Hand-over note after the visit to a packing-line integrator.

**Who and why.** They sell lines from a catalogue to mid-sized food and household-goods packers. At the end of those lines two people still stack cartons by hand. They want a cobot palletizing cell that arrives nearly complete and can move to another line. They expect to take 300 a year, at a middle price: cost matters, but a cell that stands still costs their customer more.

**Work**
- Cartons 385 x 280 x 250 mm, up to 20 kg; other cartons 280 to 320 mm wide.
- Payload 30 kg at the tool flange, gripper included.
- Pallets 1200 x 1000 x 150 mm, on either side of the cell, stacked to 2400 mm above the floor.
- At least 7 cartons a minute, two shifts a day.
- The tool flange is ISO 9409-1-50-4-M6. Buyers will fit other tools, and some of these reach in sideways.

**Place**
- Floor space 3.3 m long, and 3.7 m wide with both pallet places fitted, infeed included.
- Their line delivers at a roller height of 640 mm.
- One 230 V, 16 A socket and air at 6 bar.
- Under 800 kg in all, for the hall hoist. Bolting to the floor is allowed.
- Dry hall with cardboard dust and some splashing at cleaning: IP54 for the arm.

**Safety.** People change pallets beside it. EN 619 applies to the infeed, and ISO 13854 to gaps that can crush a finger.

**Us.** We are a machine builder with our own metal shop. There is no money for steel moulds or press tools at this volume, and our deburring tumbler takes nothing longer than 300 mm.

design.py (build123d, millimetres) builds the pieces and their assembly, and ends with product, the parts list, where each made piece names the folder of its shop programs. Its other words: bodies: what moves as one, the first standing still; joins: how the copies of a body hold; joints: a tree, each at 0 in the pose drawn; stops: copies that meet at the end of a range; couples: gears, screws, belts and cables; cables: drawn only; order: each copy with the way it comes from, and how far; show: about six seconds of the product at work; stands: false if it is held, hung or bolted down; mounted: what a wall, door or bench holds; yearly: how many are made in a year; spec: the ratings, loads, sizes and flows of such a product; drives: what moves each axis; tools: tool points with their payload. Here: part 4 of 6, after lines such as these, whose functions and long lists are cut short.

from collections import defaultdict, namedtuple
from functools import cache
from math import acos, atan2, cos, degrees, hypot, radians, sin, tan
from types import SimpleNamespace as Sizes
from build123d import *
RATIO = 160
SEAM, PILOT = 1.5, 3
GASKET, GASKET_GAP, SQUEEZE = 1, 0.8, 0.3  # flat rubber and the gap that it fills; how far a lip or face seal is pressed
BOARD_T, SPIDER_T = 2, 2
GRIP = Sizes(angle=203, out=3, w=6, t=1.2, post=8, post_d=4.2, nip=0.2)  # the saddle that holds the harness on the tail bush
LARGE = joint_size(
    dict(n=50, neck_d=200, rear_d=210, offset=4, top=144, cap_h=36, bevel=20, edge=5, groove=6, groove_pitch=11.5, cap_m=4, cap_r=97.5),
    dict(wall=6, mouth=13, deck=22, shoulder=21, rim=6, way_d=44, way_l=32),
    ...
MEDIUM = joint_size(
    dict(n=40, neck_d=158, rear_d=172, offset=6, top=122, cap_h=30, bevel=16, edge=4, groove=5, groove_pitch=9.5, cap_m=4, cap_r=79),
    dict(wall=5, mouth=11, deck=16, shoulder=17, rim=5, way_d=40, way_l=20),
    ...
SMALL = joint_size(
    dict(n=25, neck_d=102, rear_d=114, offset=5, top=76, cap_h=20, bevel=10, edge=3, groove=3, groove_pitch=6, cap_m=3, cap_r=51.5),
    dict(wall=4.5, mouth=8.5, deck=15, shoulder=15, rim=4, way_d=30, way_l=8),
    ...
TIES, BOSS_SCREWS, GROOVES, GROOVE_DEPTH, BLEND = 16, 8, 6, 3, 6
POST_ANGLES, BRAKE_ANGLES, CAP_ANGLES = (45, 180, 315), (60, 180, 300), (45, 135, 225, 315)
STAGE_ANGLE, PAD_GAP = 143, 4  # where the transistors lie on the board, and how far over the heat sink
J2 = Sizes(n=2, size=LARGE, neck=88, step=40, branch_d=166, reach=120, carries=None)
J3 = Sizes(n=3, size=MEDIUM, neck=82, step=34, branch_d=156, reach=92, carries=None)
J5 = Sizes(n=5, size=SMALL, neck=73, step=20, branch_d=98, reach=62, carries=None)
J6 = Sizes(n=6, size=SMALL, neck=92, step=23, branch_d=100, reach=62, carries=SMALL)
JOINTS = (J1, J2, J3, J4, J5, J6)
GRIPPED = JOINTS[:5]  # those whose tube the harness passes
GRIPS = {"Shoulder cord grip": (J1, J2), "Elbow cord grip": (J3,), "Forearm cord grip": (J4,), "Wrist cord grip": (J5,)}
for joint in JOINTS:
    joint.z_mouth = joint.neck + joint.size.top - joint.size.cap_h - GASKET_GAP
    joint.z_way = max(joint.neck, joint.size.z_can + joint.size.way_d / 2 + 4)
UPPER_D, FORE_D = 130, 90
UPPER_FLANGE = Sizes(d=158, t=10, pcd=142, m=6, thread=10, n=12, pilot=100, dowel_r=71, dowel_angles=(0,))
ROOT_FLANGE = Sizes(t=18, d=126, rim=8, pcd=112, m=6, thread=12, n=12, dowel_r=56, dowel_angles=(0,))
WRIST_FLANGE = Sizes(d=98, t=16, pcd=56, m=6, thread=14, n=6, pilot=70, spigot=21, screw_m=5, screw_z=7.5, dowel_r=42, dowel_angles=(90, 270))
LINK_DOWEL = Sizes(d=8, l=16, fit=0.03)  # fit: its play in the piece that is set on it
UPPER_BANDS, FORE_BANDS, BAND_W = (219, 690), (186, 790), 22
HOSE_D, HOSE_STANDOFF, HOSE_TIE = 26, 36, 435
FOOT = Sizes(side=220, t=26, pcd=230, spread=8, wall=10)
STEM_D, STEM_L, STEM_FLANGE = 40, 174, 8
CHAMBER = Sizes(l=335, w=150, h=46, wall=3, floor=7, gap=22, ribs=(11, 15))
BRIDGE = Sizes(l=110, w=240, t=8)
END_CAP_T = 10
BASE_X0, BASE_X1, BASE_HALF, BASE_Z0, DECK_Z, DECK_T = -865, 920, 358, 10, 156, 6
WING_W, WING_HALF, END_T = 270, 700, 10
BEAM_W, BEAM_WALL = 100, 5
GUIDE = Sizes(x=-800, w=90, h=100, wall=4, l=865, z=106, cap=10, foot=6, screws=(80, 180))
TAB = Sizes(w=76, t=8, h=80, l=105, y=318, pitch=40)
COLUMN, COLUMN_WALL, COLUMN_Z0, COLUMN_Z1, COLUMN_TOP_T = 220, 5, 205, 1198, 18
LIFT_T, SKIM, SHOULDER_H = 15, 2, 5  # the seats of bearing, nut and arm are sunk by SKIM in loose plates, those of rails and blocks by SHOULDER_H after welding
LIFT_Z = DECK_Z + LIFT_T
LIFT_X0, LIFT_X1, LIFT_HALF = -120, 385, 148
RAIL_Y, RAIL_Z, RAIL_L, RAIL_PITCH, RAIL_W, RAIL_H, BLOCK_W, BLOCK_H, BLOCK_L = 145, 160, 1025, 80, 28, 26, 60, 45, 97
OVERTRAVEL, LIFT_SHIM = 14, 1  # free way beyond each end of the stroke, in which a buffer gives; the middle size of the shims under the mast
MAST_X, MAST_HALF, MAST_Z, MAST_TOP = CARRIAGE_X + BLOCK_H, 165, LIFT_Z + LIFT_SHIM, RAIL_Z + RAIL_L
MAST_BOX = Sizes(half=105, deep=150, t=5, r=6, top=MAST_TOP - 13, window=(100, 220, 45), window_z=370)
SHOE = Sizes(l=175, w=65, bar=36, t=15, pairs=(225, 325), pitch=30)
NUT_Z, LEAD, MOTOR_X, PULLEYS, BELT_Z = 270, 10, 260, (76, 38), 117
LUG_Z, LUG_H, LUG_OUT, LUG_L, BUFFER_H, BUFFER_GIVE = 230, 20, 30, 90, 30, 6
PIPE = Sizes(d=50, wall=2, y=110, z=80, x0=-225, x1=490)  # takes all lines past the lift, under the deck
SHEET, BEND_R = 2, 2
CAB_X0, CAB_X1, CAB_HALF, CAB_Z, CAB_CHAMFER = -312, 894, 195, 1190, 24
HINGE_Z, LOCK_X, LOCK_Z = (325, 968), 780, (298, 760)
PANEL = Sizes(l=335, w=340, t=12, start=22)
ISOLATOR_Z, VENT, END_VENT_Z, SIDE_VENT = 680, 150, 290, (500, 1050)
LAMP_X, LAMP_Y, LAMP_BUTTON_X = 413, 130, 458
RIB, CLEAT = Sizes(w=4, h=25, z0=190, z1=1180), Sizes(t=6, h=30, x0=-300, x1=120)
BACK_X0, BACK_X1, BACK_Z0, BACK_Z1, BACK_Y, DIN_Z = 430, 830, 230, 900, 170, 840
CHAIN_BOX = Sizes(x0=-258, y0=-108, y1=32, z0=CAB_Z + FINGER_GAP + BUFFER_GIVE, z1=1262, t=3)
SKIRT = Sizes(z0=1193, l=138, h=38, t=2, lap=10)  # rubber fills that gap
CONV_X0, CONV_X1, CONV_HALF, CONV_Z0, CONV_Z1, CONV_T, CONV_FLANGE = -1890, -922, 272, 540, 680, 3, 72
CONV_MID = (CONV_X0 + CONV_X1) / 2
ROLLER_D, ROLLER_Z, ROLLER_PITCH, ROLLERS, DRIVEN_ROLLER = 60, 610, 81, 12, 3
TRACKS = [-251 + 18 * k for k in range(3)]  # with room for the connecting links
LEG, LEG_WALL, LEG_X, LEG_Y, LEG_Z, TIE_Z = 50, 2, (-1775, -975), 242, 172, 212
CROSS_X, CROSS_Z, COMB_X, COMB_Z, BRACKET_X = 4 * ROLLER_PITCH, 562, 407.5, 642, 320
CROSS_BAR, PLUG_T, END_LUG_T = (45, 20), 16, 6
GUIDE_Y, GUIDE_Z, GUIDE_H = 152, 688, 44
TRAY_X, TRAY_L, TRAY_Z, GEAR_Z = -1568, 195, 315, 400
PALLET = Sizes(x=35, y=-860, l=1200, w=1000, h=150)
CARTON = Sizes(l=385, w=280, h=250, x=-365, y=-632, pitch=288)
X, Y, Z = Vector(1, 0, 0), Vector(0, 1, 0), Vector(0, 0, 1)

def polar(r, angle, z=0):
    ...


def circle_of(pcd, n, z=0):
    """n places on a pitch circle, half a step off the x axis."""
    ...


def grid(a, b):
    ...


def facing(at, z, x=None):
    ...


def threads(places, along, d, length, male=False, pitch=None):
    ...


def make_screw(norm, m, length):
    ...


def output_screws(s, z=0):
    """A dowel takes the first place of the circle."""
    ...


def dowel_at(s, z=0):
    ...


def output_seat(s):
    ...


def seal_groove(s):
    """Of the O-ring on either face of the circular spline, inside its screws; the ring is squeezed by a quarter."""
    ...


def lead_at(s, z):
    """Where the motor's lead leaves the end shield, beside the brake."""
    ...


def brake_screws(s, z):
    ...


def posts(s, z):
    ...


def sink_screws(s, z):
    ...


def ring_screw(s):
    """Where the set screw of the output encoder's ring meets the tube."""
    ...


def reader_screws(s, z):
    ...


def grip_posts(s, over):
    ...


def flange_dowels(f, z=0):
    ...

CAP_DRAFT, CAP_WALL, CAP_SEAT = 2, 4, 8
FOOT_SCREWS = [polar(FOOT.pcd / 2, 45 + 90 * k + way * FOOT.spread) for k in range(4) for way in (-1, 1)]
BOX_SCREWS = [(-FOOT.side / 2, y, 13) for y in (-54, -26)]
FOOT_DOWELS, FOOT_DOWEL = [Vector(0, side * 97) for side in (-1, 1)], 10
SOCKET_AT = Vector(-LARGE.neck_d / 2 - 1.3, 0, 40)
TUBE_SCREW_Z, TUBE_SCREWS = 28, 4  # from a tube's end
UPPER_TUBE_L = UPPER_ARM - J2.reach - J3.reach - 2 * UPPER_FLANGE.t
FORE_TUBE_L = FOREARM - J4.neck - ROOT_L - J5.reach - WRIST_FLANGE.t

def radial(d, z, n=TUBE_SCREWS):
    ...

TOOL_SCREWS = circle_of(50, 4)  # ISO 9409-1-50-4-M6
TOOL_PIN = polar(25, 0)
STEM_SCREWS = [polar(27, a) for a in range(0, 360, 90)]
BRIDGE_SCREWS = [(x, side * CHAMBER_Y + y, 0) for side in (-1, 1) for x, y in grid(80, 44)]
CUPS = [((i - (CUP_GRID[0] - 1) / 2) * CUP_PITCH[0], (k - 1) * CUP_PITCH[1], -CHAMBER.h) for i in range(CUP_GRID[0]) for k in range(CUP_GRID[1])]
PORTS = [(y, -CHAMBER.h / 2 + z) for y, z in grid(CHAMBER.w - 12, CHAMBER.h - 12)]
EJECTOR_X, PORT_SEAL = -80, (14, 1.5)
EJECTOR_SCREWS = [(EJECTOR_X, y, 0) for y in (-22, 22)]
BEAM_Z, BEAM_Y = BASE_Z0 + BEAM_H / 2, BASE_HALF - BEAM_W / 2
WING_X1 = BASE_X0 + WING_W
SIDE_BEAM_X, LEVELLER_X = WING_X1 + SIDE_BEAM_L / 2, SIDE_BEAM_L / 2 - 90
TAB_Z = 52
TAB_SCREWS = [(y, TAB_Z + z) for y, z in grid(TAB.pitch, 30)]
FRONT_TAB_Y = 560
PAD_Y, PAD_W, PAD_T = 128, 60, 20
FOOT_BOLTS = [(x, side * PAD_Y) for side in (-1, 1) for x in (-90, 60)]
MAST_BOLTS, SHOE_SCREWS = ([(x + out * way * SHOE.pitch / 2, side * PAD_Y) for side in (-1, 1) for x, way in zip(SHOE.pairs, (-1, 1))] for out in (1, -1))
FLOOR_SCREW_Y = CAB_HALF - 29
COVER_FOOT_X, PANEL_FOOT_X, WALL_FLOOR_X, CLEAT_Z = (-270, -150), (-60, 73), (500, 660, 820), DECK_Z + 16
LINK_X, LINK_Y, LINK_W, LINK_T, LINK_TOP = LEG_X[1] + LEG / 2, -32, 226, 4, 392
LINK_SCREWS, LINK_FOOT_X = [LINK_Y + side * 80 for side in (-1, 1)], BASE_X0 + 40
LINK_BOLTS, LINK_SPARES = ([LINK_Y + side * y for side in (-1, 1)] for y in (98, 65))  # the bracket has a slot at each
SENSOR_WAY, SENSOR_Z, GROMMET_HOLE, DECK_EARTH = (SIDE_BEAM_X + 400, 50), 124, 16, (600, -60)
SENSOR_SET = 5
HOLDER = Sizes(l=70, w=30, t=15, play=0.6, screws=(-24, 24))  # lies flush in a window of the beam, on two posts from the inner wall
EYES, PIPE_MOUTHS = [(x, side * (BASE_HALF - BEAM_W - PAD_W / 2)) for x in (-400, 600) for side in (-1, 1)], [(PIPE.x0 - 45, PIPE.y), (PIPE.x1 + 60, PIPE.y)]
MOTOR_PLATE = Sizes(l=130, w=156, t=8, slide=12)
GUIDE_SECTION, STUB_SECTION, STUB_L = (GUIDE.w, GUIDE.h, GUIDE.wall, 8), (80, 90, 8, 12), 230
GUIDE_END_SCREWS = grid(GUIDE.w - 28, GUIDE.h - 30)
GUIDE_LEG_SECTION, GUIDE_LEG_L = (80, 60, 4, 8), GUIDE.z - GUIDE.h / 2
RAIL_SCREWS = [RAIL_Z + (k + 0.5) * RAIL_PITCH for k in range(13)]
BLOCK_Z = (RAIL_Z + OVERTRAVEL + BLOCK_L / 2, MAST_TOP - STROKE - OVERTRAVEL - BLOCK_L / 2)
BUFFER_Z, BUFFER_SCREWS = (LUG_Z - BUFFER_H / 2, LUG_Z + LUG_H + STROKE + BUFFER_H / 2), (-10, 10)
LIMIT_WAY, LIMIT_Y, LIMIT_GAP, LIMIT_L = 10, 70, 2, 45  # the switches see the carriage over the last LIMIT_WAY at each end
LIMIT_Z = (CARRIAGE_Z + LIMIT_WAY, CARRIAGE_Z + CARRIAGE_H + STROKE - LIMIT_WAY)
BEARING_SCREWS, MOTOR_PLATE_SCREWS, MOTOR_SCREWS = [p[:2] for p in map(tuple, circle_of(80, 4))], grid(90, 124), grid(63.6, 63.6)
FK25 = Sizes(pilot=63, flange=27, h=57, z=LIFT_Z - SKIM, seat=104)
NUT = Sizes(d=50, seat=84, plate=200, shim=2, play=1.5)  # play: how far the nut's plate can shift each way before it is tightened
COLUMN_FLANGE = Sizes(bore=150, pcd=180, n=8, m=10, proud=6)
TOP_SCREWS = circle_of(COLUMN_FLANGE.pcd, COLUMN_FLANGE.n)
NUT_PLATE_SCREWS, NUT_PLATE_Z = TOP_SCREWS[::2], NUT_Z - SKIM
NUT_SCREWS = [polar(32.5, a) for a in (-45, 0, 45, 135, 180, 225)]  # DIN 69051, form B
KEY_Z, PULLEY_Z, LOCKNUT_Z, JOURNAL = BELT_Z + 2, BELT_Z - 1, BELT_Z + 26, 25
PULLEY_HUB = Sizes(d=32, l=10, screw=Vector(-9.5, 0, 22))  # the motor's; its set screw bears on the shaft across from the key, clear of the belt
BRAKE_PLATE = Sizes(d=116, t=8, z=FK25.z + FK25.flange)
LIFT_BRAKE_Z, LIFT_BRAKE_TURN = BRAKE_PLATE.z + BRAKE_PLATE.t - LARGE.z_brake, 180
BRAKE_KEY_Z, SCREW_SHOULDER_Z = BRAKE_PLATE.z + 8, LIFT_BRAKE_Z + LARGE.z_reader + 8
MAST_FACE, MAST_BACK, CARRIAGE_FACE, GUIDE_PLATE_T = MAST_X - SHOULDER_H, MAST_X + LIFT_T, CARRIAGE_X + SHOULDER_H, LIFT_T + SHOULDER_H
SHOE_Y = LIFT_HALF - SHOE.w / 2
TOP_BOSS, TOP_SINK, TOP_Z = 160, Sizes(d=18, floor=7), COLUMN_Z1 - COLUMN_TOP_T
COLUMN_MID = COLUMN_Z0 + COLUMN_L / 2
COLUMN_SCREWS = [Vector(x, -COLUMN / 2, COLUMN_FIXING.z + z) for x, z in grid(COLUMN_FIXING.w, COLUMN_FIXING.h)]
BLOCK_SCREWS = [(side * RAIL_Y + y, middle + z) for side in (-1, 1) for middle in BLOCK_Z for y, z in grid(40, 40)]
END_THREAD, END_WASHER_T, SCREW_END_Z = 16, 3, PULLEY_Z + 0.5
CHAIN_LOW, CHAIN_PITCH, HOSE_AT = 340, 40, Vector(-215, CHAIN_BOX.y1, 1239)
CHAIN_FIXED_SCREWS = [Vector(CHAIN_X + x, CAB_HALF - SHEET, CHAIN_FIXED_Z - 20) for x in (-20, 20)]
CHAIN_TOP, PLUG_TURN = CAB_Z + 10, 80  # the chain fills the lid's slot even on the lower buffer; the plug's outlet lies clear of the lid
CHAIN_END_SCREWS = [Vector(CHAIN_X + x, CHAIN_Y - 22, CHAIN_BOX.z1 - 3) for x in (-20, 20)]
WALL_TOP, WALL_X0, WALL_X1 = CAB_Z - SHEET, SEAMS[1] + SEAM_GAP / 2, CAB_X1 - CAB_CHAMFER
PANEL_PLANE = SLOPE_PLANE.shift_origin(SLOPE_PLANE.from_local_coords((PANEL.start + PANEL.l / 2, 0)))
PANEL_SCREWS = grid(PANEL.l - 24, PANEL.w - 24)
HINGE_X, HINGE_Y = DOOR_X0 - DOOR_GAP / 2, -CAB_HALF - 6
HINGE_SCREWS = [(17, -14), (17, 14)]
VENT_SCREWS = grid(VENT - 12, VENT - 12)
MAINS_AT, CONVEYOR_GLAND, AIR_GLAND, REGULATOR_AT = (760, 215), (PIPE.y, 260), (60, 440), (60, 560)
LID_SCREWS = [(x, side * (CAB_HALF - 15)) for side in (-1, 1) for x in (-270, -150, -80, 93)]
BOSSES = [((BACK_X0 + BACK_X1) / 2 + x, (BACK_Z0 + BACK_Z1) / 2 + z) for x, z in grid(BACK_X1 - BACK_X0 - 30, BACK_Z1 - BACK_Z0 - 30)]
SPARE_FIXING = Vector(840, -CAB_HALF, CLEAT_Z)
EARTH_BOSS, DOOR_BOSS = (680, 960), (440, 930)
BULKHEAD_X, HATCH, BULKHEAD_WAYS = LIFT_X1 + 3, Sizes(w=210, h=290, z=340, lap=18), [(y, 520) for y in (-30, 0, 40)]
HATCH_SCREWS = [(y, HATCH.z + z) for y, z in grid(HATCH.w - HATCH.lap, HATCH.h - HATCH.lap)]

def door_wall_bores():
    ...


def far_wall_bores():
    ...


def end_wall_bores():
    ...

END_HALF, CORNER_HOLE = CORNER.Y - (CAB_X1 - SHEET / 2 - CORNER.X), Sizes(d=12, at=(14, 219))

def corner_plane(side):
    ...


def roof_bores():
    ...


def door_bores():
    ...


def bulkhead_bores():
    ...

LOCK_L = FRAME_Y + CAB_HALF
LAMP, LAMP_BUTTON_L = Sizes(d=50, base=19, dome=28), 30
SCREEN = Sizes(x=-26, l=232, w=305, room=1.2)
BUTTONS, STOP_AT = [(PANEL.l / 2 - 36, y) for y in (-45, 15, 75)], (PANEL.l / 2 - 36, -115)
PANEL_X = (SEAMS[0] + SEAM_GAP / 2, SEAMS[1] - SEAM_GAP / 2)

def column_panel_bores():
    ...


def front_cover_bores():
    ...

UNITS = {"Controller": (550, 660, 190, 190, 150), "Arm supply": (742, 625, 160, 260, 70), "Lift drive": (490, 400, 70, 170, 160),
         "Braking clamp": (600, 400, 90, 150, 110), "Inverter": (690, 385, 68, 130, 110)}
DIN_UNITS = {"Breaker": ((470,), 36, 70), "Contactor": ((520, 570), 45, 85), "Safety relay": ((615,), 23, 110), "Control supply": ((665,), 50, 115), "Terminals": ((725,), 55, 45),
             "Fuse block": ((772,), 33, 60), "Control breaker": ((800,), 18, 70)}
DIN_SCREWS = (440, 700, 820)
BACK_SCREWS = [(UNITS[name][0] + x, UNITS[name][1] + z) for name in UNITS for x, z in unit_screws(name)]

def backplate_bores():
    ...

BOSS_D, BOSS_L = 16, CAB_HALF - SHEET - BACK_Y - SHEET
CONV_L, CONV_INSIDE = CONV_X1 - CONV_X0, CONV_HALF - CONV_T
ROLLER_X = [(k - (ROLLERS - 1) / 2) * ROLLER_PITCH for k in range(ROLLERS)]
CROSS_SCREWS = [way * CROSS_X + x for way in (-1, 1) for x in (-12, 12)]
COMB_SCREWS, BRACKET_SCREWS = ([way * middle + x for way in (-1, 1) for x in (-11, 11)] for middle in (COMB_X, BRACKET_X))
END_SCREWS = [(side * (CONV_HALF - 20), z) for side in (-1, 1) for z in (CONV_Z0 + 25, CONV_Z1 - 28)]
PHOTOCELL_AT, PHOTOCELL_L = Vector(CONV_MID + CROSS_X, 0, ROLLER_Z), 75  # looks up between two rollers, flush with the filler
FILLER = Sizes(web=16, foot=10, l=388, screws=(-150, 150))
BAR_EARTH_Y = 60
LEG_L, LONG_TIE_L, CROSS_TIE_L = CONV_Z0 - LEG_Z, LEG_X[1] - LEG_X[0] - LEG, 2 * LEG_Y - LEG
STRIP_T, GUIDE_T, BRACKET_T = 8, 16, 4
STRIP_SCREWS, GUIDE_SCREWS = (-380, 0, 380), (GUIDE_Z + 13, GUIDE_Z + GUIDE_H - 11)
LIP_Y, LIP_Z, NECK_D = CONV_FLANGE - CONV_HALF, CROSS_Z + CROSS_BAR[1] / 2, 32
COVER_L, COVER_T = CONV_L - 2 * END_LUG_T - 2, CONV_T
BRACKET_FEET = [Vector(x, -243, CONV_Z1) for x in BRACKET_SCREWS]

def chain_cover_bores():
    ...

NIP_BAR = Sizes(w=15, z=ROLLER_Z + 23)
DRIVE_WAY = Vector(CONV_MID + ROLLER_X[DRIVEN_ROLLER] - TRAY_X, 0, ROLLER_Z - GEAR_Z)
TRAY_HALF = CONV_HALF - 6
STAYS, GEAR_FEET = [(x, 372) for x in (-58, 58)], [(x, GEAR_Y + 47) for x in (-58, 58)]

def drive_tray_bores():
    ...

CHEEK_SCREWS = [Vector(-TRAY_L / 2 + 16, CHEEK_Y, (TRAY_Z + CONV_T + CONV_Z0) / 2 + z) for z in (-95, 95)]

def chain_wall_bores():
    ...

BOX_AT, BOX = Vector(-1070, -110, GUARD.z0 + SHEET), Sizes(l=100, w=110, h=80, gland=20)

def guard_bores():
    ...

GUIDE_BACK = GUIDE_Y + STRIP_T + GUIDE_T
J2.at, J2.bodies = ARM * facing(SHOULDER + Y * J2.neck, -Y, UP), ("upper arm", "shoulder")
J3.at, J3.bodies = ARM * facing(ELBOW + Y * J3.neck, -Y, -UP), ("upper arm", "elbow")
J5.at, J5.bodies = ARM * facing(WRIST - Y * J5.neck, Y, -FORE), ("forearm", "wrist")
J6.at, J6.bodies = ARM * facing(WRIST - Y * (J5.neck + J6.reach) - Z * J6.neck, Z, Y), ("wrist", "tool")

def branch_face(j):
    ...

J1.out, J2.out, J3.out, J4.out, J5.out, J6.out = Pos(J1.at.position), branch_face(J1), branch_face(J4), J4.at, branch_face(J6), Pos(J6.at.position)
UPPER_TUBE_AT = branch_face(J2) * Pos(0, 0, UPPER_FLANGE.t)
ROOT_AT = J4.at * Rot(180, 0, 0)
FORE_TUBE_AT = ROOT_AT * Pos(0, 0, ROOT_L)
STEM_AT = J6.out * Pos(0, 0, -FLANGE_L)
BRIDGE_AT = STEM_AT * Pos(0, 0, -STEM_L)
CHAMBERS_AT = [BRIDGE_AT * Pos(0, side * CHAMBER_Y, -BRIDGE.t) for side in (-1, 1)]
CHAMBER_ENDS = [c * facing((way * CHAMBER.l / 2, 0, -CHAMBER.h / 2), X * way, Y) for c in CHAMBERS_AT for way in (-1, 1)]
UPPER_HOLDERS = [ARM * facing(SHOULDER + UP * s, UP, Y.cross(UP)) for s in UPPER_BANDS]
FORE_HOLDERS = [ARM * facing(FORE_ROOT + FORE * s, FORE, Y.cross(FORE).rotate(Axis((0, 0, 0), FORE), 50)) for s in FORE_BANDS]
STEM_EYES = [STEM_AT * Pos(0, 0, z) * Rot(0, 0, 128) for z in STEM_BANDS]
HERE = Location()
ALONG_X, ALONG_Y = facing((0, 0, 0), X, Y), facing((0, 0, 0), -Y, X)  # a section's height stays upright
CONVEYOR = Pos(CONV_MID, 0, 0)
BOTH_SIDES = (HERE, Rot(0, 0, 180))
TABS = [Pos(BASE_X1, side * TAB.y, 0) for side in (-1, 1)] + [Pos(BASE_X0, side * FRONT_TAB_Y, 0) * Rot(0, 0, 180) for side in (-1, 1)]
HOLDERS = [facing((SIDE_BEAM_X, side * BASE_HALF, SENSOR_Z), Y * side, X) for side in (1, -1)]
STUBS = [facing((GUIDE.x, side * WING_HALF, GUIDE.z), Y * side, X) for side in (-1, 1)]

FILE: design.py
STOWED_AT = facing((BASE_X1 + 50, BASE_HALF + GUIDE.w / 2 + 8, GUIDE.h / 2), -X, Y)  # on its back, beside the base
GUIDES = [STUBS[0], STOWED_AT]
GUIDE_FEET = [at * facing((0, -GUIDE.z, GUIDE.l + GUIDE.cap), Y, Z) for at in GUIDES]
LIFT_BRAKE = Pos(0, 0, LIFT_BRAKE_Z) * Rot(0, 0, LIFT_BRAKE_TURN)
ARM_SOCKET = facing(SOCKET_AT + Z * COLUMN_Z1, -X, -Z) * Rot(0, 0, PLUG_TURN)
SERVO_AT = Pos(MOTOR_X, 0, DECK_Z)
HINGES = [Pos(HINGE_X, HINGE_Y, z) for z in HINGE_Z]
LOCKS = [facing((LOCK_X, -CAB_HALF, z), -Y, X) for z in LOCK_Z]
PANEL_AT = PANEL_PLANE.location
LAMPS, LAMP_BUTTONS = ([Pos(x, side * LAMP_Y, CAB_Z) for side in (-1, 1)] for x in (LAMP_X, LAMP_BUTTON_X))
GLANDS = [facing((MAINS_AT[0], CAB_HALF, MAINS_AT[1]), Y), facing((CAB_X0, *CONVEYOR_GLAND), -X, Y)]
BRANCH_AT = facing((CAB_X0 + SHEET, *AIR_GLAND), -X, Y)
VENTS = [facing((CAB_X1, 0, END_VENT_Z), X, Y), facing((SIDE_VENT[0], CAB_HALF, SIDE_VENT[1]), Y, -X)]
ISOLATOR_AT = facing((CAB_X1, 0, ISOLATOR_Z), X, Y)
REGULATOR = facing((CAB_X0, *REGULATOR_AT), -X, -Y)
BACK, BULKHEAD = Pos(0, BACK_Y, 0) * ALONG_Y, Pos(BULKHEAD_X, 0, 0) * ALONG_X
ROLLERS_AT = [facing((CONV_MID + x, 0, ROLLER_Z), Y, X) for x in ROLLER_X]
BRACKETS = [CONVEYOR * side * Pos(way * BRACKET_X, 0, 0) for side in BOTH_SIDES for way in (-1, 1)]
SIDE_GUIDES = [CONVEYOR * side * Pos(0, -GUIDE_Y - STRIP_T, GUIDE_Z + GUIDE_H / 2) for side in BOTH_SIDES]
FILLERS = [CONVEYOR * Pos(way * CROSS_X, 0, LIP_Z) * ALONG_Y for way in (-1, 1)]
LEGS = [(x, side * LEG_Y) for x in LEG_X for side in (-1, 1)]
TRAY = Pos(TRAY_X, 0, 0)
CHEEKS = [TRAY, TRAY * Pos(0, 0, TRAY_Z + CONV_T + CONV_Z0) * Rot(0, 180, 0)]
SIDES = [CONVEYOR * side for side in BOTH_SIDES]
PANELS = [HERE, Pos(sum(PANEL_X), 0, 0) * Rot(0, 0, 180)]
RIBS = {"Door wall": [(200, -1)], "Far wall": [(250, 1)], "Column panel": [(sum(PANEL_X) / 2, side) for side in (-1, 1)], "Front cover": [(-132, side) for side in (-1, 1)]}
EARTH_POINTS = [BACK * Pos(*EARTH_BOSS, -SHEET), facing((DOOR_BOSS[0], SHEET + BOSS_L - CAB_HALF, DOOR_BOSS[1]), Y, -X), Pos(*DECK_EARTH, DECK_Z) * Rot(0, 0, 180),
                facing((CONV_MID + CROSS_X, BAR_EARTH_Y, CROSS_Z - CROSS_BAR[1] / 2), -Z, Y)]
PICK_AT = Pos(CONV_X1 - 18 - CARTON.l / 2, 0, ROLLER_Z + ROLLER_D / 2)


def on(frames, points, out=Z):
    """Places for screws whose heads bear at these points of each frame, and face outward."""
    return [frame * facing(p, out) for frame in frames for p in points]


def behind(frames, bores, wall=SHEET):
    """Places for the clinch nuts of these holes."""
    return [frame * facing(b.at + b.along * wall, b.along) for frame in frames for b in bores]


def either_side(x, y, z):
    """At -y, turned over, and at +y."""
    return [Pos(x, -y, z) * Rot(180, 0, 0), Pos(x, y, z)]


def dowels(faces, f):
    return on(faces, flange_dowels(f, -LINK_DOWEL.l / 2))


def tube_screws(frame, d, length):
    return [frame * facing(at + way * 0.35, -way) for z in (TUBE_SCREW_Z, length - TUBE_SCREW_Z) for at, way in radial(d, z)]


def joint_places(s):
    fixed, driven = [j.at for j in JOINTS if j.size is s], [j.out for j in JOINTS if j.size is s]
    bearings = [at * Pos(0, 0, z) for at in fixed for z in (s.z_bearing, s.z_rear_bearing)]
    mouths = [j.at * Pos(-s.offset, 0, j.z_mouth) for j in JOINTS if j.size is s]
    places = {
        **dict.fromkeys(("Output hub", "Bearing spacer", "Output tube", "Cable bush", "Flexspline", "Output ring"), driven),
        **dict.fromkeys(("Retainer", "Gap seal", "Circular spline", "Wave generator", "Motor can", "Stator", "Rotor", "Rotor shaft", "Shaft seal", "Tube seal", "Bearing shim", "End shield",
                         "Brake body", "Brake disc", "Motor reader", "Motor ring", "Output reader", "Cable plate", "Tail bush"), fixed),
        **dict.fromkeys(("Output bearing inner", "Output bearing outer"), on(fixed, [Z * s.z_ring])),
        "Gear seal": on(fixed, [Z * (s.z_spline - seal_groove(s).deep / 2), Z * (s.z_gear + seal_groove(s).deep / 2)]),
        "Lead sleeve": on(fixed, [lead_at(s, 0)]), "Bearing inner": bearings, "Bearing outer": bearings, "Drive board": [at * Pos(0, 0, s.z_board) for at in fixed],
        "Board post": on(fixed, posts(s, s.z_brake)), "Plate post": on(fixed, posts(s, s.z_board + BOARD_T)),
        "Cap gasket": mouths, "Cap": [at * Pos(0, 0, GASKET_GAP) for at in mouths],
        "Output dowel": on(driven, [dowel_at(s, -s.dowel)]), "Output screw": on(driven, output_screws(s, output_seat(s))),
        "Boss screw": on(driven, circle_of(s.boss_pcd, BOSS_SCREWS, s.z_boss + s.boss_h)), "Ring screw": on(driven, [ring_screw(s) + X * 5], X),
        "Retainer screw": on(fixed, circle_of(s.ret_pcd, s.ret_n, SEAM + 0.2), -Z),
        "Tie screw": on(fixed, circle_of(s.tie_pcd, TIES, s.z_brake)), "Brake screw": on(fixed, brake_screws(s, s.z_reader + 2)),
        "Plate screw": on(fixed, posts(s, s.z_spider + SPIDER_T)), "Reader screw": on(fixed, reader_screws(s, s.z_spider + SPIDER_T)),
        "Cap screw": on(mouths, [polar(s.cap_r, a, GASKET_GAP + CAP_SEAT) for a in CAP_ANGLES])}
    if s.sink:
        places |= {"Heat sink": fixed, "Gap pad": fixed, "Sink screw": on(fixed, sink_screws(s, s.z_board - PAD_GAP))}
    return {f"{name} {s.n}": at for name, at in places.items()}


SIZES = (LARGE, MEDIUM, SMALL)
CLINCHED = {  # thread: the copy that carries them, and its nuts
    4: {"Door wall-1": behind([HERE], door_wall_bores()), "Door-1": behind([HERE], door_bores()), "Far wall-1": behind([HERE], far_wall_bores()), "End wall-1": behind([HERE], end_wall_bores()),
        "Front cover-1": behind([HERE], front_cover_bores()), **{f"Column panel-{k + 1}": behind([at], column_panel_bores()) for k, at in enumerate(PANELS)},
        "Backplate-1": behind([BACK * Pos(0, 0, -SHEET)], backplate_bores()), "Guard-1": behind([HERE], guard_bores()), "Chain wall-1": behind([TRAY], chain_wall_bores(), CONV_T),
        "Bulkhead-1": behind([BULKHEAD], bulkhead_bores()), "Roof-1": behind([HERE], roof_bores())},
    6: {"Drive tray-1": behind([TRAY], drive_tray_bores(), CONV_T), **{f"Chain cover-{k + 1}": behind([at], chain_cover_bores(), COVER_T) for k, at in enumerate(SIDES)}}}
PLACES = {
    "Deck": [Pos(0, 0, DECK_Z - DECK_T)],
    "Side beam": [Pos(SIDE_BEAM_X, 0, BEAM_Z) * side * Pos(0, BEAM_Y, 0) * ALONG_X for side in BOTH_SIDES],
    "Front beam": [Pos(BASE_X0 + BEAM_W / 2, 0, BEAM_Z) * ALONG_Y],
    "Wing beam": [Pos(WING_X1 - BEAM_W / 2, 0, BEAM_Z) * ALONG_Y],
    "Cross beam": [Pos(x, 0, BEAM_Z) * ALONG_Y for x in (LIFT_X0 - BEAM_W / 2, LIFT_X1 + BEAM_W / 2)],
    "Lift pad": [Pos(0, side * PAD_Y, DECK_Z - DECK_T - PAD_T) for side in (-1, 1)],
    "Wing end": [Pos(BASE_X0 + WING_W / 2, y, BEAM_Z) * ALONG_Y for y in (END_T - WING_HALF, WING_HALF)],
    "Rear plate": [Pos(BASE_X1 - END_T, 0, BEAM_Z) * ALONG_X],
    "Guide stub": [at * Pos((GUIDE.w - STUB_SECTION[0]) / 2 - GUIDE.wall, 0, STUB_L / 2) for at in STUBS],
    "Eye pad": [Pos(x, y, DECK_Z - DECK_T - PAD_T) for x, y in EYES],
    "Cable pipe": [facing((PIPE.x0, PIPE.y, PIPE.z), X)], "Pipe bush": [facing((x, PIPE.y, PIPE.z), way) for x, way in ((PIPE.x0, -X), (PIPE.x1, X))],
    "Deck gland": [Pos(x, y, DECK_Z) for x, y in PIPE_MOUTHS],
    "Leveller": [Pos(SIDE_BEAM_X + x, y, 0) for x, y in grid(2 * LEVELLER_X, 2 * BEAM_Y)],
    "Leveller bush": [Pos(SIDE_BEAM_X + x, y, BASE_Z0) for x, y in grid(2 * LEVELLER_X, 2 * BEAM_Y)],
    "Nut pad": [Pos(BASE_X0 + BEAM_WALL, side * FRONT_TAB_Y, TAB_Z) * ALONG_X for side in (-1, 1)],
    "Cleat": [Pos(0, side * (CAB_HALF - SHEET - CLEAT.t / 2), 0) for side in (-1, 1)],
    "Sensor holder": HOLDERS, "Pallet sensor": on(HOLDERS, [Z * -SENSOR_SET]), "Sensor nut": on(HOLDERS, [Z * -HOLDER.t], -Z),
    **{name: on(HOLDERS, [(x, 0, z) for x in HOLDER.screws]) for name, z in (("Holder post", BEAM_WALL - BEAM_W), ("Holder screw", -0.2))},
    "Beam grommet": [facing((SIDE_BEAM_X, side * (BASE_HALF - BEAM_W), SENSOR_Z), Y * -side) for side in (1, -1)] + [facing((LIFT_X1 + (way + 1) * BEAM_W / 2, 0, BEAM_Z), X * way) for way in (-1, 1)],
    "Deck grommet": [Pos(*SENSOR_WAY, DECK_Z)],
    "Anchor tab": TABS,
    "Rear tab screw": on(TABS[:2], [(TAB.t, y, z) for y, z in TAB_SCREWS], X), "Front tab screw": on(TABS[2:], [(TAB.t, y, z) for y, z in TAB_SCREWS], X),
    "Pallet guide": [at * Pos(0, 0, GUIDE.l / 2) for at in GUIDES], "Guide cap": [at * Pos(0, 0, GUIDE.l) for at in GUIDES],
    "Guide foot": GUIDE_FEET, "Guide leg": [at * facing((0, GUIDE_LEG_L / 2 - GUIDE.z, GUIDE.l - 32), Y, X) for at in GUIDES],
    "Guide foot screw": on(GUIDE_FEET, [(GUIDE.foot, y, GUIDE.z + z) for y, z in GUIDE_END_SCREWS], X),
    # those of the stowed guide are kept in its stub
    "Stub screw": [at * facing((GUIDE.w / 2 - less, 0, z), X) for at, less in zip(STUBS, (0, GUIDE.wall)) for z in GUIDE.screws],

    "Lift foot": [Pos(0, 0, DECK_Z)],
    "Lift screw": on([HERE], [(x, y, LIFT_Z) for x, y in FOOT_BOLTS] + [(x, y, MAST_Z + SHOE.t) for x, y in MAST_BOLTS]),
    "Mast": [Pos(MAST_FACE, 0, 0) * ALONG_X], "Mast back": [HERE], "Mast cap": [Pos(MAST_BACK, 0, MAST_BOX.top)],
    "Mast shoe": [Pos(0, 0, MAST_Z)], "Mast shim": [at for x in SHOE.pairs for at in either_side(x, SHOE_Y, LIFT_Z + LIFT_SHIM / 2)],
    "Rail": [Pos(MAST_X, side * RAIL_Y, RAIL_Z) for side in (-1, 1)],
    "Rail block": [either_side(MAST_X, RAIL_Y, z)[k] for k in (0, 1) for z in BLOCK_Z],
    "Rail screw": on([HERE], [(MAST_BACK, side * RAIL_Y, z) for side in (-1, 1) for z in RAIL_SCREWS], X),
    "Block screw": on([HERE], [(COLUMN / 2, y, z) for y, z in BLOCK_SCREWS], -X),
    "Column": [Pos(0, 0, COLUMN_MID)], "Column screw": on([Pos(0, 0.2, 0)], COLUMN_SCREWS, -Y),
    "Column flange": [Pos(0, 0, z) for z in (NUT_PLATE_Z + LIFT_T + NUT.shim, TOP_Z - LIFT_T)],
    "Column top": [Pos(0, 0, TOP_Z)], "Nut plate": [Pos(0, 0, NUT_PLATE_Z)],
    "Shim washer": on([Pos(0, 0, NUT_PLATE_Z + LIFT_T)], NUT_PLATE_SCREWS) + on([Pos(0, 0, NUT_PLATE_Z)], NUT_PLATE_SCREWS, -Z),
    "Flange screw": (on([Pos(0, 0, TOP_Z + TOP_SINK.floor)], TOP_SCREWS) + on([Pos(0, 0, NUT_PLATE_Z - NUT.shim)], NUT_PLATE_SCREWS, -Z)
                     + on([HERE], [(x, y, MAST_Z + SHOE.t) for x, y in SHOE_SCREWS])),
    "Carriage": [Pos(COLUMN / 2, 0, 0) * ALONG_X],
    "Stop lug": [Pos(CARRIAGE_FACE, 0, LUG_Z)],
    "Buffer": [Pos(MAST_FACE, 0, z) for z in BUFFER_Z],
    "Buffer screw": on([HERE], [(MAST_BACK, y, z) for z in BUFFER_Z for y in BUFFER_SCREWS], X),
    "Limit switch": [facing((CARRIAGE_FACE + LIMIT_GAP, LIMIT_Y, z), -X) for z in LIMIT_Z],
    "Switch nut": [facing((MAST_FACE, LIMIT_Y, z), -X) for z in LIMIT_Z] + on(LAMP_BUTTONS, [Z * -SHEET], -Z) + [facing((PHOTOCELL_AT.X, 0, CROSS_Z - CROSS_BAR[1] / 2), -Z)],
    "Key": [Pos(x, 0, KEY_Z) for x in (0, MOTOR_X)], "Brake key": [Pos(0, 0, BRAKE_KEY_Z)],
    "Ball screw": [HERE], "Ball nut": [Pos(0, 0, NUT_Z)],
    "Nut screw": on([Pos(0, 0, NUT_Z - 14)], NUT_SCREWS, -Z),
    **dict.fromkeys(("Screw bearing", "Screw bearing ring"), [Pos(0, 0, FK25.z)]), "Locknut": [Pos(0, 0, LOCKNUT_Z)],
    "Brake plate": [Pos(0, 0, BRAKE_PLATE.z)], "Bearing screw": on([HERE], [(x, y, BRAKE_PLATE.z + BRAKE_PLATE.t - 0.2) for x, y in BEARING_SCREWS]),
    **dict.fromkeys(("Lift brake", "Lift reader", "Lift ring"), [LIFT_BRAKE]), "Lift brake hub": [Pos(0, 0, LIFT_BRAKE_Z)],
    "Lift brake screw": on([LIFT_BRAKE], brake_screws(LARGE, LARGE.z_reader + 2)),
    "End washer": [Pos(x, 0, PULLEY_Z) for x in (0, MOTOR_X)], "End screw": on([HERE], [(x, 0, PULLEY_Z - END_WASHER_T) for x in (0, MOTOR_X)], -Z),
    "Screw pulley": [Pos(0, 0, BELT_Z)], "Motor pulley": [Pos(MOTOR_X, 0, BELT_Z)], "Lift belt": [Pos(0, 0, BELT_Z + 8)],
    "Set screw": on([Pos(MOTOR_X, 0, BELT_Z)], [PULLEY_HUB.screw - X * 6], -X),
    "Motor plate": [SERVO_AT * Pos(0, 0, -MOTOR_PLATE.t)],
    "Motor plate screw": on([SERVO_AT], [(x, y, LIFT_T) for x, y in MOTOR_PLATE_SCREWS]),
    "Servo": [SERVO_AT], "Servo shaft": [SERVO_AT],
    "Servo screw": on([SERVO_AT], [(x, y, 8) for x, y in MOTOR_SCREWS]),
    "Chain box": [HERE], "Chain bow": [HERE], "Chain end": [HERE],
    "Chain box screw": on([Pos(-CHAIN_BOX.t, 0, COLUMN_Z1)], BOX_SCREWS, -X),
    "Hose grommet": [facing(HOSE_AT, Y)],

    "Skirt": [Pos(0, y, 0) * ALONG_Y for y in (CHAIN_BOX.y0 + CHAIN_BOX.t + SKIRT.t, CHAIN_BOX.y1 - CHAIN_BOX.t)]
    + [Pos(CHAIN_BOX.x0 - SKIRT.t, (CHAIN_BOX.y0 + CHAIN_BOX.y1 - SKIRT.l) / 2 - CHAIN_BOX.x0, 0) * ALONG_X],
    "Lid lip": [Pos(0, 0, CAB_Z)],
    "Chain screw": on([Pos(0, 0, 3)], CHAIN_END_SCREWS) + on([Pos(0, SHEET, 0)], CHAIN_FIXED_SCREWS, Y),

    **dict.fromkeys(("Door wall", "Far wall", "End wall", "Roof", "Door frame", "Door seal", "Door", "Front cover"), [HERE]),
    "Bulkhead": [BULKHEAD], "Bulkhead grommet": on([BULKHEAD], [(y, z, SHEET) for y, z in BULKHEAD_WAYS]),
    "Hatch": [BULKHEAD * Pos(0, 0, SHEET)], "Hatch screw": on([BULKHEAD], [(y, z, 2 * SHEET) for y, z in HATCH_SCREWS]),
    "Hole plug": [corner_plane(-1).location * Pos(*CORNER_HOLE.at, SHEET)], "Blanking screw": [facing(SPARE_FIXING, -Y)],
    "Column panel": PANELS,
    "Rib": [Pos(x, side * (CAB_HALF - SHEET - RIB.h / 2), 0) for ribs in RIBS.values() for x, side in ribs],
    **{f"Clinch nut M{m}": [at for nuts in sheets.values() for at in nuts] for m, sheets in CLINCHED.items()},
    "Column lid": [Pos(0, 0, WALL_TOP)],
    "Floor screw": on([HERE], [(x, side * FLOOR_SCREW_Y, DECK_Z + SHEET) for x in WALL_FLOOR_X for side in (-1, 1)]),
    "Cover screw": [facing((x, side * CAB_HALF, CLEAT_Z), Y * side) for x in COVER_FOOT_X + PANEL_FOOT_X for side in (-1, 1)],
    "Lid screw": on([HERE], [(x, y, CAB_Z) for x, y in LID_SCREWS] + [b.at for b in roof_bores()]),
    "Frame leaf": HINGES, "Door leaf": HINGES,
    "Hinge screw": [at * facing((way * x, 1, z), -Y) for way in (-1, 1) for at in HINGES for x, z in HINGE_SCREWS],
    **dict.fromkeys(("Lock housing", "Lock insert", "Lock cam"), LOCKS),
    "Cam screw": on(LOCKS, [(0, 0, -LOCK_L - 3)], -Z),
    "Panel nut": on(LOCKS + LAMPS, [(0, 0, -SHEET)]),
    "Green lamp": LAMPS[:1], "Dark lamp": LAMPS[1:], "Lamp dome": on(LAMPS, [Z * LAMP.base]),
    "Lamp button": LAMP_BUTTONS,
    "Gland": GLANDS, "Air branch": [BRANCH_AT], "Gland nut": on(GLANDS, [(0, 0, -SHEET)]) + on([BRANCH_AT], [(0, 0, SHEET)], -Z),
    "Isolator knob": [ISOLATOR_AT], "Isolator": [ISOLATOR_AT * Pos(0, 0, -SHEET)],
    "Touch panel": [PANEL_AT], "Screen": [PANEL_AT * Pos(SCREEN.x, 0, PANEL.t - 2)],
    "Panel screw": on([PANEL_AT], [(x, y, -SHEET) for x, y in PANEL_SCREWS], -Z),
    "Push button": on([PANEL_AT], [(*p, PANEL.t) for p in BUTTONS]), "Stop button": on([PANEL_AT], [(*STOP_AT, PANEL.t)]),
    "Filter fan": VENTS[:1], "Outlet filter": VENTS[1:],
    "Vent screw": on(VENTS, [(x, y, 7) for x, y in VENT_SCREWS]),
    "Regulator": [REGULATOR], "Regulator screw": on([REGULATOR], [(x, 50, 3) for x in (-34, 34)]),
    "Backplate": [BACK * Pos(0, 0, -SHEET)],
    "Weld boss": on([BACK], [(x, z, -SHEET - BOSS_L) for x, z in BOSSES]) + on(EARTH_POINTS[:2], [Z * -BOSS_L]),
    **{name: [at * Pos(0, 0, z) for at in EARTH_POINTS] for name, z in (("Earth lug", 0), ("Lock washer", 1), ("Earth screw", 1.8))},
    "Backplate screw": on([BACK], [(x, z, 0) for x, z in BOSSES]),
    **{name: [BACK * Pos(x, z)] for name, (x, z, *_) in UNITS.items()},
    "Unit screw": on([BACK], [(x, z, 2) for x, z in BACK_SCREWS] + [(x, DIN_Z, 1) for x in DIN_SCREWS]),
    "DIN rail": [BACK * Pos(0, DIN_Z)],
    **{name: [BACK * Pos(x, DIN_Z) for x in xs] for name, (xs, *_) in DIN_UNITS.items()},

    "Arm foot": [Pos(0, 0, COLUMN_Z1)],
    "Foot screw": on([Pos(0, 0, COLUMN_Z1 + FOOT.t)], FOOT_SCREWS), "Foot dowel": on([Pos(0, 0, COLUMN_Z1 - FOOT_DOWEL)], FOOT_DOWELS[:1]), "Diamond pin": [Pos(FOOT_DOWELS[1] + Z * COLUMN_Z1)],
    "Arm socket": [ARM_SOCKET], "Arm plug": [ARM_SOCKET],
    **{f"Housing J{j.n}": [j.at] for j in JOINTS},
    **joint_places(LARGE), **joint_places(MEDIUM), **joint_places(SMALL),
    **{name: [j.at for j in joints] for name, joints in GRIPS.items()},
    **{name: [at for j in GRIPPED for at in on([j.at], grip_posts(j.size, over))] for name, over in (("Grip post", -GRIP.post), ("Grip screw", GRIP.t))},
    "Upper collar": [branch_face(J2), branch_face(J3)], "Upper tube": [UPPER_TUBE_AT],
    "Collar screw": on([branch_face(J2), branch_face(J3)], circle_of(UPPER_FLANGE.pcd, UPPER_FLANGE.n, UPPER_FLANGE.t)),
    "Root flange": [ROOT_AT], "Root collar": [ROOT_AT], "Forearm tube": [FORE_TUBE_AT], "Wrist collar": [branch_face(J5)], "Wrist spigot": [branch_face(J5)],
    "Root screw": on([ROOT_AT], circle_of(ROOT_FLANGE.pcd, ROOT_FLANGE.n, ROOT_FLANGE.t + ROOT_FLANGE.rim)),
    "Spigot screw": on([branch_face(J5)], circle_of(WRIST_FLANGE.pcd, WRIST_FLANGE.n, WRIST_FLANGE.spigot)),
    "Link dowel": dowels([branch_face(J2), branch_face(J3)], UPPER_FLANGE) + dowels([ROOT_AT * Pos(0, 0, ROOT_FLANGE.t)], ROOT_FLANGE) + dowels([branch_face(J5)], WRIST_FLANGE),
    "Wrist collar screw": [branch_face(J5) * facing(at + way * 0.35, -way) for at, way in radial(WRIST_FLANGE.d, WRIST_FLANGE.screw_z, WRIST_FLANGE.n)],
    "Tube screw": tube_screws(UPPER_TUBE_AT, UPPER_D, UPPER_TUBE_L) + tube_screws(FORE_TUBE_AT, FORE_D, FORE_TUBE_L),
    "Upper holder": UPPER_HOLDERS, "Forearm holder": FORE_HOLDERS, "Hose tie": [FORE_HOLDERS[0] * Pos(FORE_D / 2 + HOSE_STANDOFF, 0, HOSE_TIE - FORE_BANDS[0])],
    "Tool flange": [J6.out], "Tool dowel": on([STEM_AT], [TOOL_PIN - Z * 6]), "Stem": [STEM_AT], "Stem strap": STEM_EYES,
    "Tool screw": on([STEM_AT * Pos(0, 0, -STEM_FLANGE)], TOOL_SCREWS, -Z),
    "Bridge": [BRIDGE_AT], "Stem screw": on([BRIDGE_AT * Pos(0, 0, 0.2 - BRIDGE.t)], STEM_SCREWS, -Z),
    "Bridge screw": on([BRIDGE_AT], BRIDGE_SCREWS),
    "Chamber": CHAMBERS_AT, "End gasket": CHAMBER_ENDS, "End cap": [at * Pos(0, 0, GASKET_GAP) for at in CHAMBER_ENDS],
    "End cap screw": on(CHAMBER_ENDS, [(y, z + CHAMBER.h / 2, GASKET_GAP + END_CAP_T) for y, z in PORTS]),
    "Cup": [at * Pos(p) for at in CHAMBERS_AT for p in CUPS],
    "Ejector": [at * Pos(EJECTOR_X, 0, 0) for at in CHAMBERS_AT],
    "Port seal": [at * Pos(EJECTOR_X, 0, 0.4 * PORT_SEAL[1]) for at in CHAMBERS_AT],
    "Ejector screw": on(CHAMBERS_AT, [(x, y, 22) for x, y, _ in EJECTOR_SCREWS]),

    "Conveyor side": SIDES, "Chain cover": SIDES,
    "Cross bar": [CONVEYOR * Pos(way * CROSS_X, 0, CROSS_Z) * ALONG_Y for way in (-1, 1)],
    "Conveyor screw": on(SIDES, [(x, -CONV_HALF, CROSS_Z) for x in CROSS_SCREWS] + [(x, -CONV_HALF, ROLLER_Z) for x in ROLLER_X], -Y),
    "Leg": [Pos(x, y, LEG_Z + LEG_L / 2) for x, y in LEGS], "Leg plug": [Pos(x, y, LEG_Z - PLUG_T) for x, y in LEGS], "Conveyor foot": [Pos(x, y, 0) for x, y in LEGS],
    "Foot nut": [Pos(x, y, LEG_Z - PLUG_T - 8) for x, y in LEGS],
    "Long tie": [Pos(sum(LEG_X) / 2, side * LEG_Y, TIE_Z) * ALONG_X for side in (-1, 1)],
    "Cross tie": [Pos(x, 0, TIE_Z) * facing((0, 0, 0), Y, X) for x in LEG_X],
    "Tie sleeve": on([HERE], [(x - LEG / 2, y, TIE_Z) for x in LEG_X for y in LINK_BOLTS], X),
    "End lug": [side * Pos(x, 0, 0) * ALONG_X for side in SIDES for x in (-CONV_L / 2, CONV_L / 2 - END_LUG_T)],
    "End plate": [Pos(CONV_X1, 0, 0) * ALONG_X], "Nip bar": [Pos(CONV_X1, 0, NIP_BAR.z)],
    "End plate screw": on([HERE], [(CONV_X1 + CONV_T, y, z) for y, z in END_SCREWS], X),
    "Gap filler": FILLERS, "Filler screw": on(FILLERS, [(0, ROLLER_Z - LIP_Z - 0.2, z) for z in FILLER.screws], Y),
    "Photocell": [Pos(PHOTOCELL_AT)],
    "Roller": ROLLERS_AT, "Roller axle": ROLLERS_AT,
    "Chain loop": [at * Pos(0, 0, TRACKS[k % 2]) for k, at in enumerate(ROLLERS_AT[:-1])],
    "Drive chain": [facing((TRAY_X, TRACKS[2], GEAR_Z), Y, DRIVE_WAY)],
    "Drive tray": [TRAY], "Gearmotor": [TRAY], "Gearmotor shaft": [facing((TRAY_X, 0, GEAR_Z), Y, X)],
    "Chain wall": [TRAY], "Cheek": CHEEKS, "Cheek screw": on(CHEEKS, [p + Y * SHEET for p in CHEEK_SCREWS], Y),
    "Stay screw": on([TRAY], [(x, -TRAY_HALF, z) for x, z in STAYS], -Y),
    "Gear foot screw": on([TRAY], [(x, y, TRAY_Z + CONV_T + 8) for x, y in GEAR_FEET]),
    "Guard": [HERE], "Terminal box": [Pos(BOX_AT)], "Box screw": on([Pos(BOX_AT)], [(x, 0, 2) for x in (-60, 60)]),
    "Link bracket": [HERE],
    "Link bolt": on([HERE], [(LINK_X + LINK_T, y, TIE_Z) for y in LINK_BOLTS], X), "Link nut": on([HERE], [(LINK_X - LEG, y, TIE_Z) for y in LINK_BOLTS], -X),
    "Link screw": on([HERE], [(LINK_FOOT_X, y, DECK_Z + LINK_T) for y in LINK_SCREWS]),
    "Guide bracket": BRACKETS, "Guide rail": SIDE_GUIDES, "Wear strip": SIDE_GUIDES,
    "Chain cover screw": on(SIDES, [(x, -CONV_HALF, COMB_Z) for x in COMB_SCREWS], -Y), "Bracket screw": on(SIDES, [p + Z * BRACKET_T for p in BRACKET_FEET]),
    "Guide rail screw": on(BRACKETS, [(0, -GUIDE_BACK - BRACKET_T, z) for z in GUIDE_SCREWS], -Y),
    "Strip screw": on(SIDE_GUIDES, [(x, STRIP_T - 0.1, 0) for x in STRIP_SCREWS], Y),

    "Pallet": [Pos(PALLET.x, PALLET.y, 0)],
    "Carton": [PICK_AT, *[Pos(CARTON.x + k * CARTON.pitch, CARTON.y, PALLET.h) * Rot(0, 0, 90) for k in range(4)]]}

SCREWS = {  # all go in with threadlocker, but those of caps, covers and settings; in the joints they are of grade 12.9, on the conveyor stainless
    "Rear tab screw": ("ISO4017", 10, 20), "Front tab screw": ("ISO4017", 10, 25), "Guide foot screw": ("ISO4762", 10, 16), "Stub screw": ("ISO7380", 8, 12), "Holder screw": ("ISO10642", 5, 20),
    "Flange screw": ("ISO4762", COLUMN_FLANGE.m, 30), "Column screw": ("ISO10642", 4, 8),
    "Lift screw": ("ISO4762", 12, 55), "Rail screw": ("ISO4762", 8, 25), "Block screw": ("ISO4762", 8, 25), "Buffer screw": ("ISO4762", 8, 30), "Nut screw": ("ISO4762", 8, 30),
    "Bearing screw": ("ISO10642", 8, 50), "Lift brake screw": ("ISO4762", LARGE.brake_m, LARGE.brake_l), "End screw": ("ISO4762", 6, 16),
    "Motor plate screw": ("ISO4762", 10, 25), "Servo screw": ("ISO4762", 6, 14), "Set screw": ("ISO4026", 5, 6),
    "Earth screw": ("ISO4762", 6, 10), "Chain box screw": ("ISO4762", 6, 12), "Chain screw": ("ISO7380", 5, 12), "Cover screw": ("ISO7380", 6, 8),
    "Floor screw": ("ISO7380", 6, 8), "Lid screw": ("ISO7380", 4, 8), "Hinge screw": ("ISO7380", 4, 10), "Cam screw": ("ISO7380", 5, 8), "Panel screw": ("ISO7380", 4, 8),
    "Hatch screw": ("ISO7380", 4, 8), "Blanking screw": ("ISO7380", 4, 6), "Vent screw": ("ISO7380", 4, 12), "Regulator screw": ("ISO7380", 4, 8), "Backplate screw": ("ISO7380", 6, 10), "Unit screw": ("ISO7380", 4, 6),
    "Foot screw": ("ISO4762", 12, 40), "Collar screw": ("ISO4762", 6, 20), "Root screw": ("ISO4762", 6, 20), "Spigot screw": ("ISO4762", WRIST_FLANGE.m, 35),
    "Wrist collar screw": ("ISO10642", WRIST_FLANGE.screw_m, 25), "Tube screw": ("ISO10642", 5, 12), "Grip screw": ("ISO7380", 3, 6), **{f"Sink screw {s.n}": ("ISO4762", 3, 35) for s in SIZES if s.sink},
    "Tool screw": ("ISO4762", 6, 16), "Stem screw": ("ISO10642", 6, 16), "Bridge screw": ("ISO4762", 6, 16), "End cap screw": ("ISO7380", 5, 20), "Ejector screw": ("ISO4762", 4, 30),
    "Conveyor screw": ("ISO4017", 8, 16), "End plate screw": ("ISO7380", 6, 10), "Stay screw": ("ISO4017", 8, 16), "Gear foot screw": ("ISO4762", 6, 16), "Box screw": ("ISO7380", 4, 6),
    "Link bolt": ("ISO4017", 8, 65), "Link screw": ("ISO4017", 6, 10), "Chain cover screw": ("ISO7380", 6, 10), "Bracket screw": ("ISO4017", 6, 12), "Cheek screw": ("ISO7380", 4, 8),
    "Filler screw": ("ISO10642", 5, 50), "Guide rail screw": ("ISO7380", 6, 16), "Strip screw": ("ISO10642", 5, 16),
    **{f"{name} {s.n}": screw for s in SIZES for name, screw in {
        "Output screw": ("ISO4762", s.out_m, s.out_l), "Tie screw": ("ISO4762", s.tie_m, s.tie_l), "Brake screw": ("ISO4762", s.brake_m, s.brake_l),
        "Boss screw": ("ISO4762", s.boss_m, s.boss_l), "Retainer screw": ("ISO10642", s.ret_m, s.ret_l), "Ring screw": ("ISO4026", 2.5, 5),
        "Plate screw": ("ISO7380", s.post_m, 8), "Reader screw": ("ISO7380", 2.5, 5), "Cap screw": ("ISO4762", s.cap_m, 16 if s.cap_m == 4 else 14)}.items()}}
BRIGHT = ("Foot screw", "Column screw", "Lid screw", "End cap screw", "Guide foot screw")


def placed(name, piece=None):
    piece = make_screw(*SCREWS[name]) if piece is None else piece
    return [at * piece for at in PLACES[name]]


# ================================================================ pieces
def every(*names):
    return [f"{name}-{k + 1}" for name in names for k in range(len(PLACES[name]))]


def some(name, *numbers):
    return [f"{name}-{k}" for k in numbers]


def of(j, *names):
    """A joint's share of those of these pieces that its size has."""
    out = []
    for name in (f"{name} {j.size.n}" for name in names if f"{name} {j.size.n}" in PLACES):
        copies = every(name)
        half = len(copies) // 2
        out += copies[:half] if j.n % 2 else copies[half:]
    return out


def grip_of(j, name):
    """A joint's pair of the cord grips' posts or screws."""
    return every(name)[2 * j.n - 2:2 * j.n]


def made(material, finish, *names, **more):
    return {name: {"folder": name.lower().replace(" ", "_"), "material": material, "finish": finish, **more} for name in names}


def bought(sold_as, finish, grams, material=None, **more):
    return {"bought": sold_as, "finish": finish, "grams": grams, **({"material": material} if material else {}), **more}


def barrel(d, length, pitch=1.5):
    return threads([(0, 0, 0)], -Z, d, length, True, pitch)


SILVER, BLACK, WHITE, YELLOW = "#c3c6c8 paint", "#161618 paint", "#e9e9e6 paint", "#f0c030 paint"
DARK, GREY = "#1c1c1e plastic", "#b9bcc0 plastic"
STEEL, INOX, ALLOY = "mild steel S235", "stainless steel 304", "aluminium 6061-T6"
# N m: the motor's continuous and peak torque; the gear's limits for average and for repeated peak torque; the brake
LARGE.motor, LARGE.gear, LARGE.brake = (8.9, 12.5), (1096, 1534), 14
MEDIUM.motor, MEDIUM.gear, MEDIUM.brake = (4, 6.25), (586, 841), 6
SMALL.motor, SMALL.gear, SMALL.brake = (1.1, 1.9), (140, 229), 1.5
GEAR_EFFICIENCY = 0.75
# grams of gear set, output bearing, stator, rotor, brake and ball bearing
LARGE.grams, MEDIUM.grams, SMALL.grams = (3200, 1000, 1750, 1020, 1100, 40), (1700, 400, 1000, 500, 550, 29), (420, 100, 310, 70, 125, 6)
LARGE.roller_name, MEDIUM.roller_name, SMALL.roller_name = "RB14016UU", "RB11012UU", "RA7008UU"


def joint_torques(s):
    """Rated and peak: what the motor gives through the gear, and no more than the gear bears."""
    return [min(round(motor * RATIO * GEAR_EFFICIENCY), gear) for motor, gear in zip(s.motor, s.gear)]
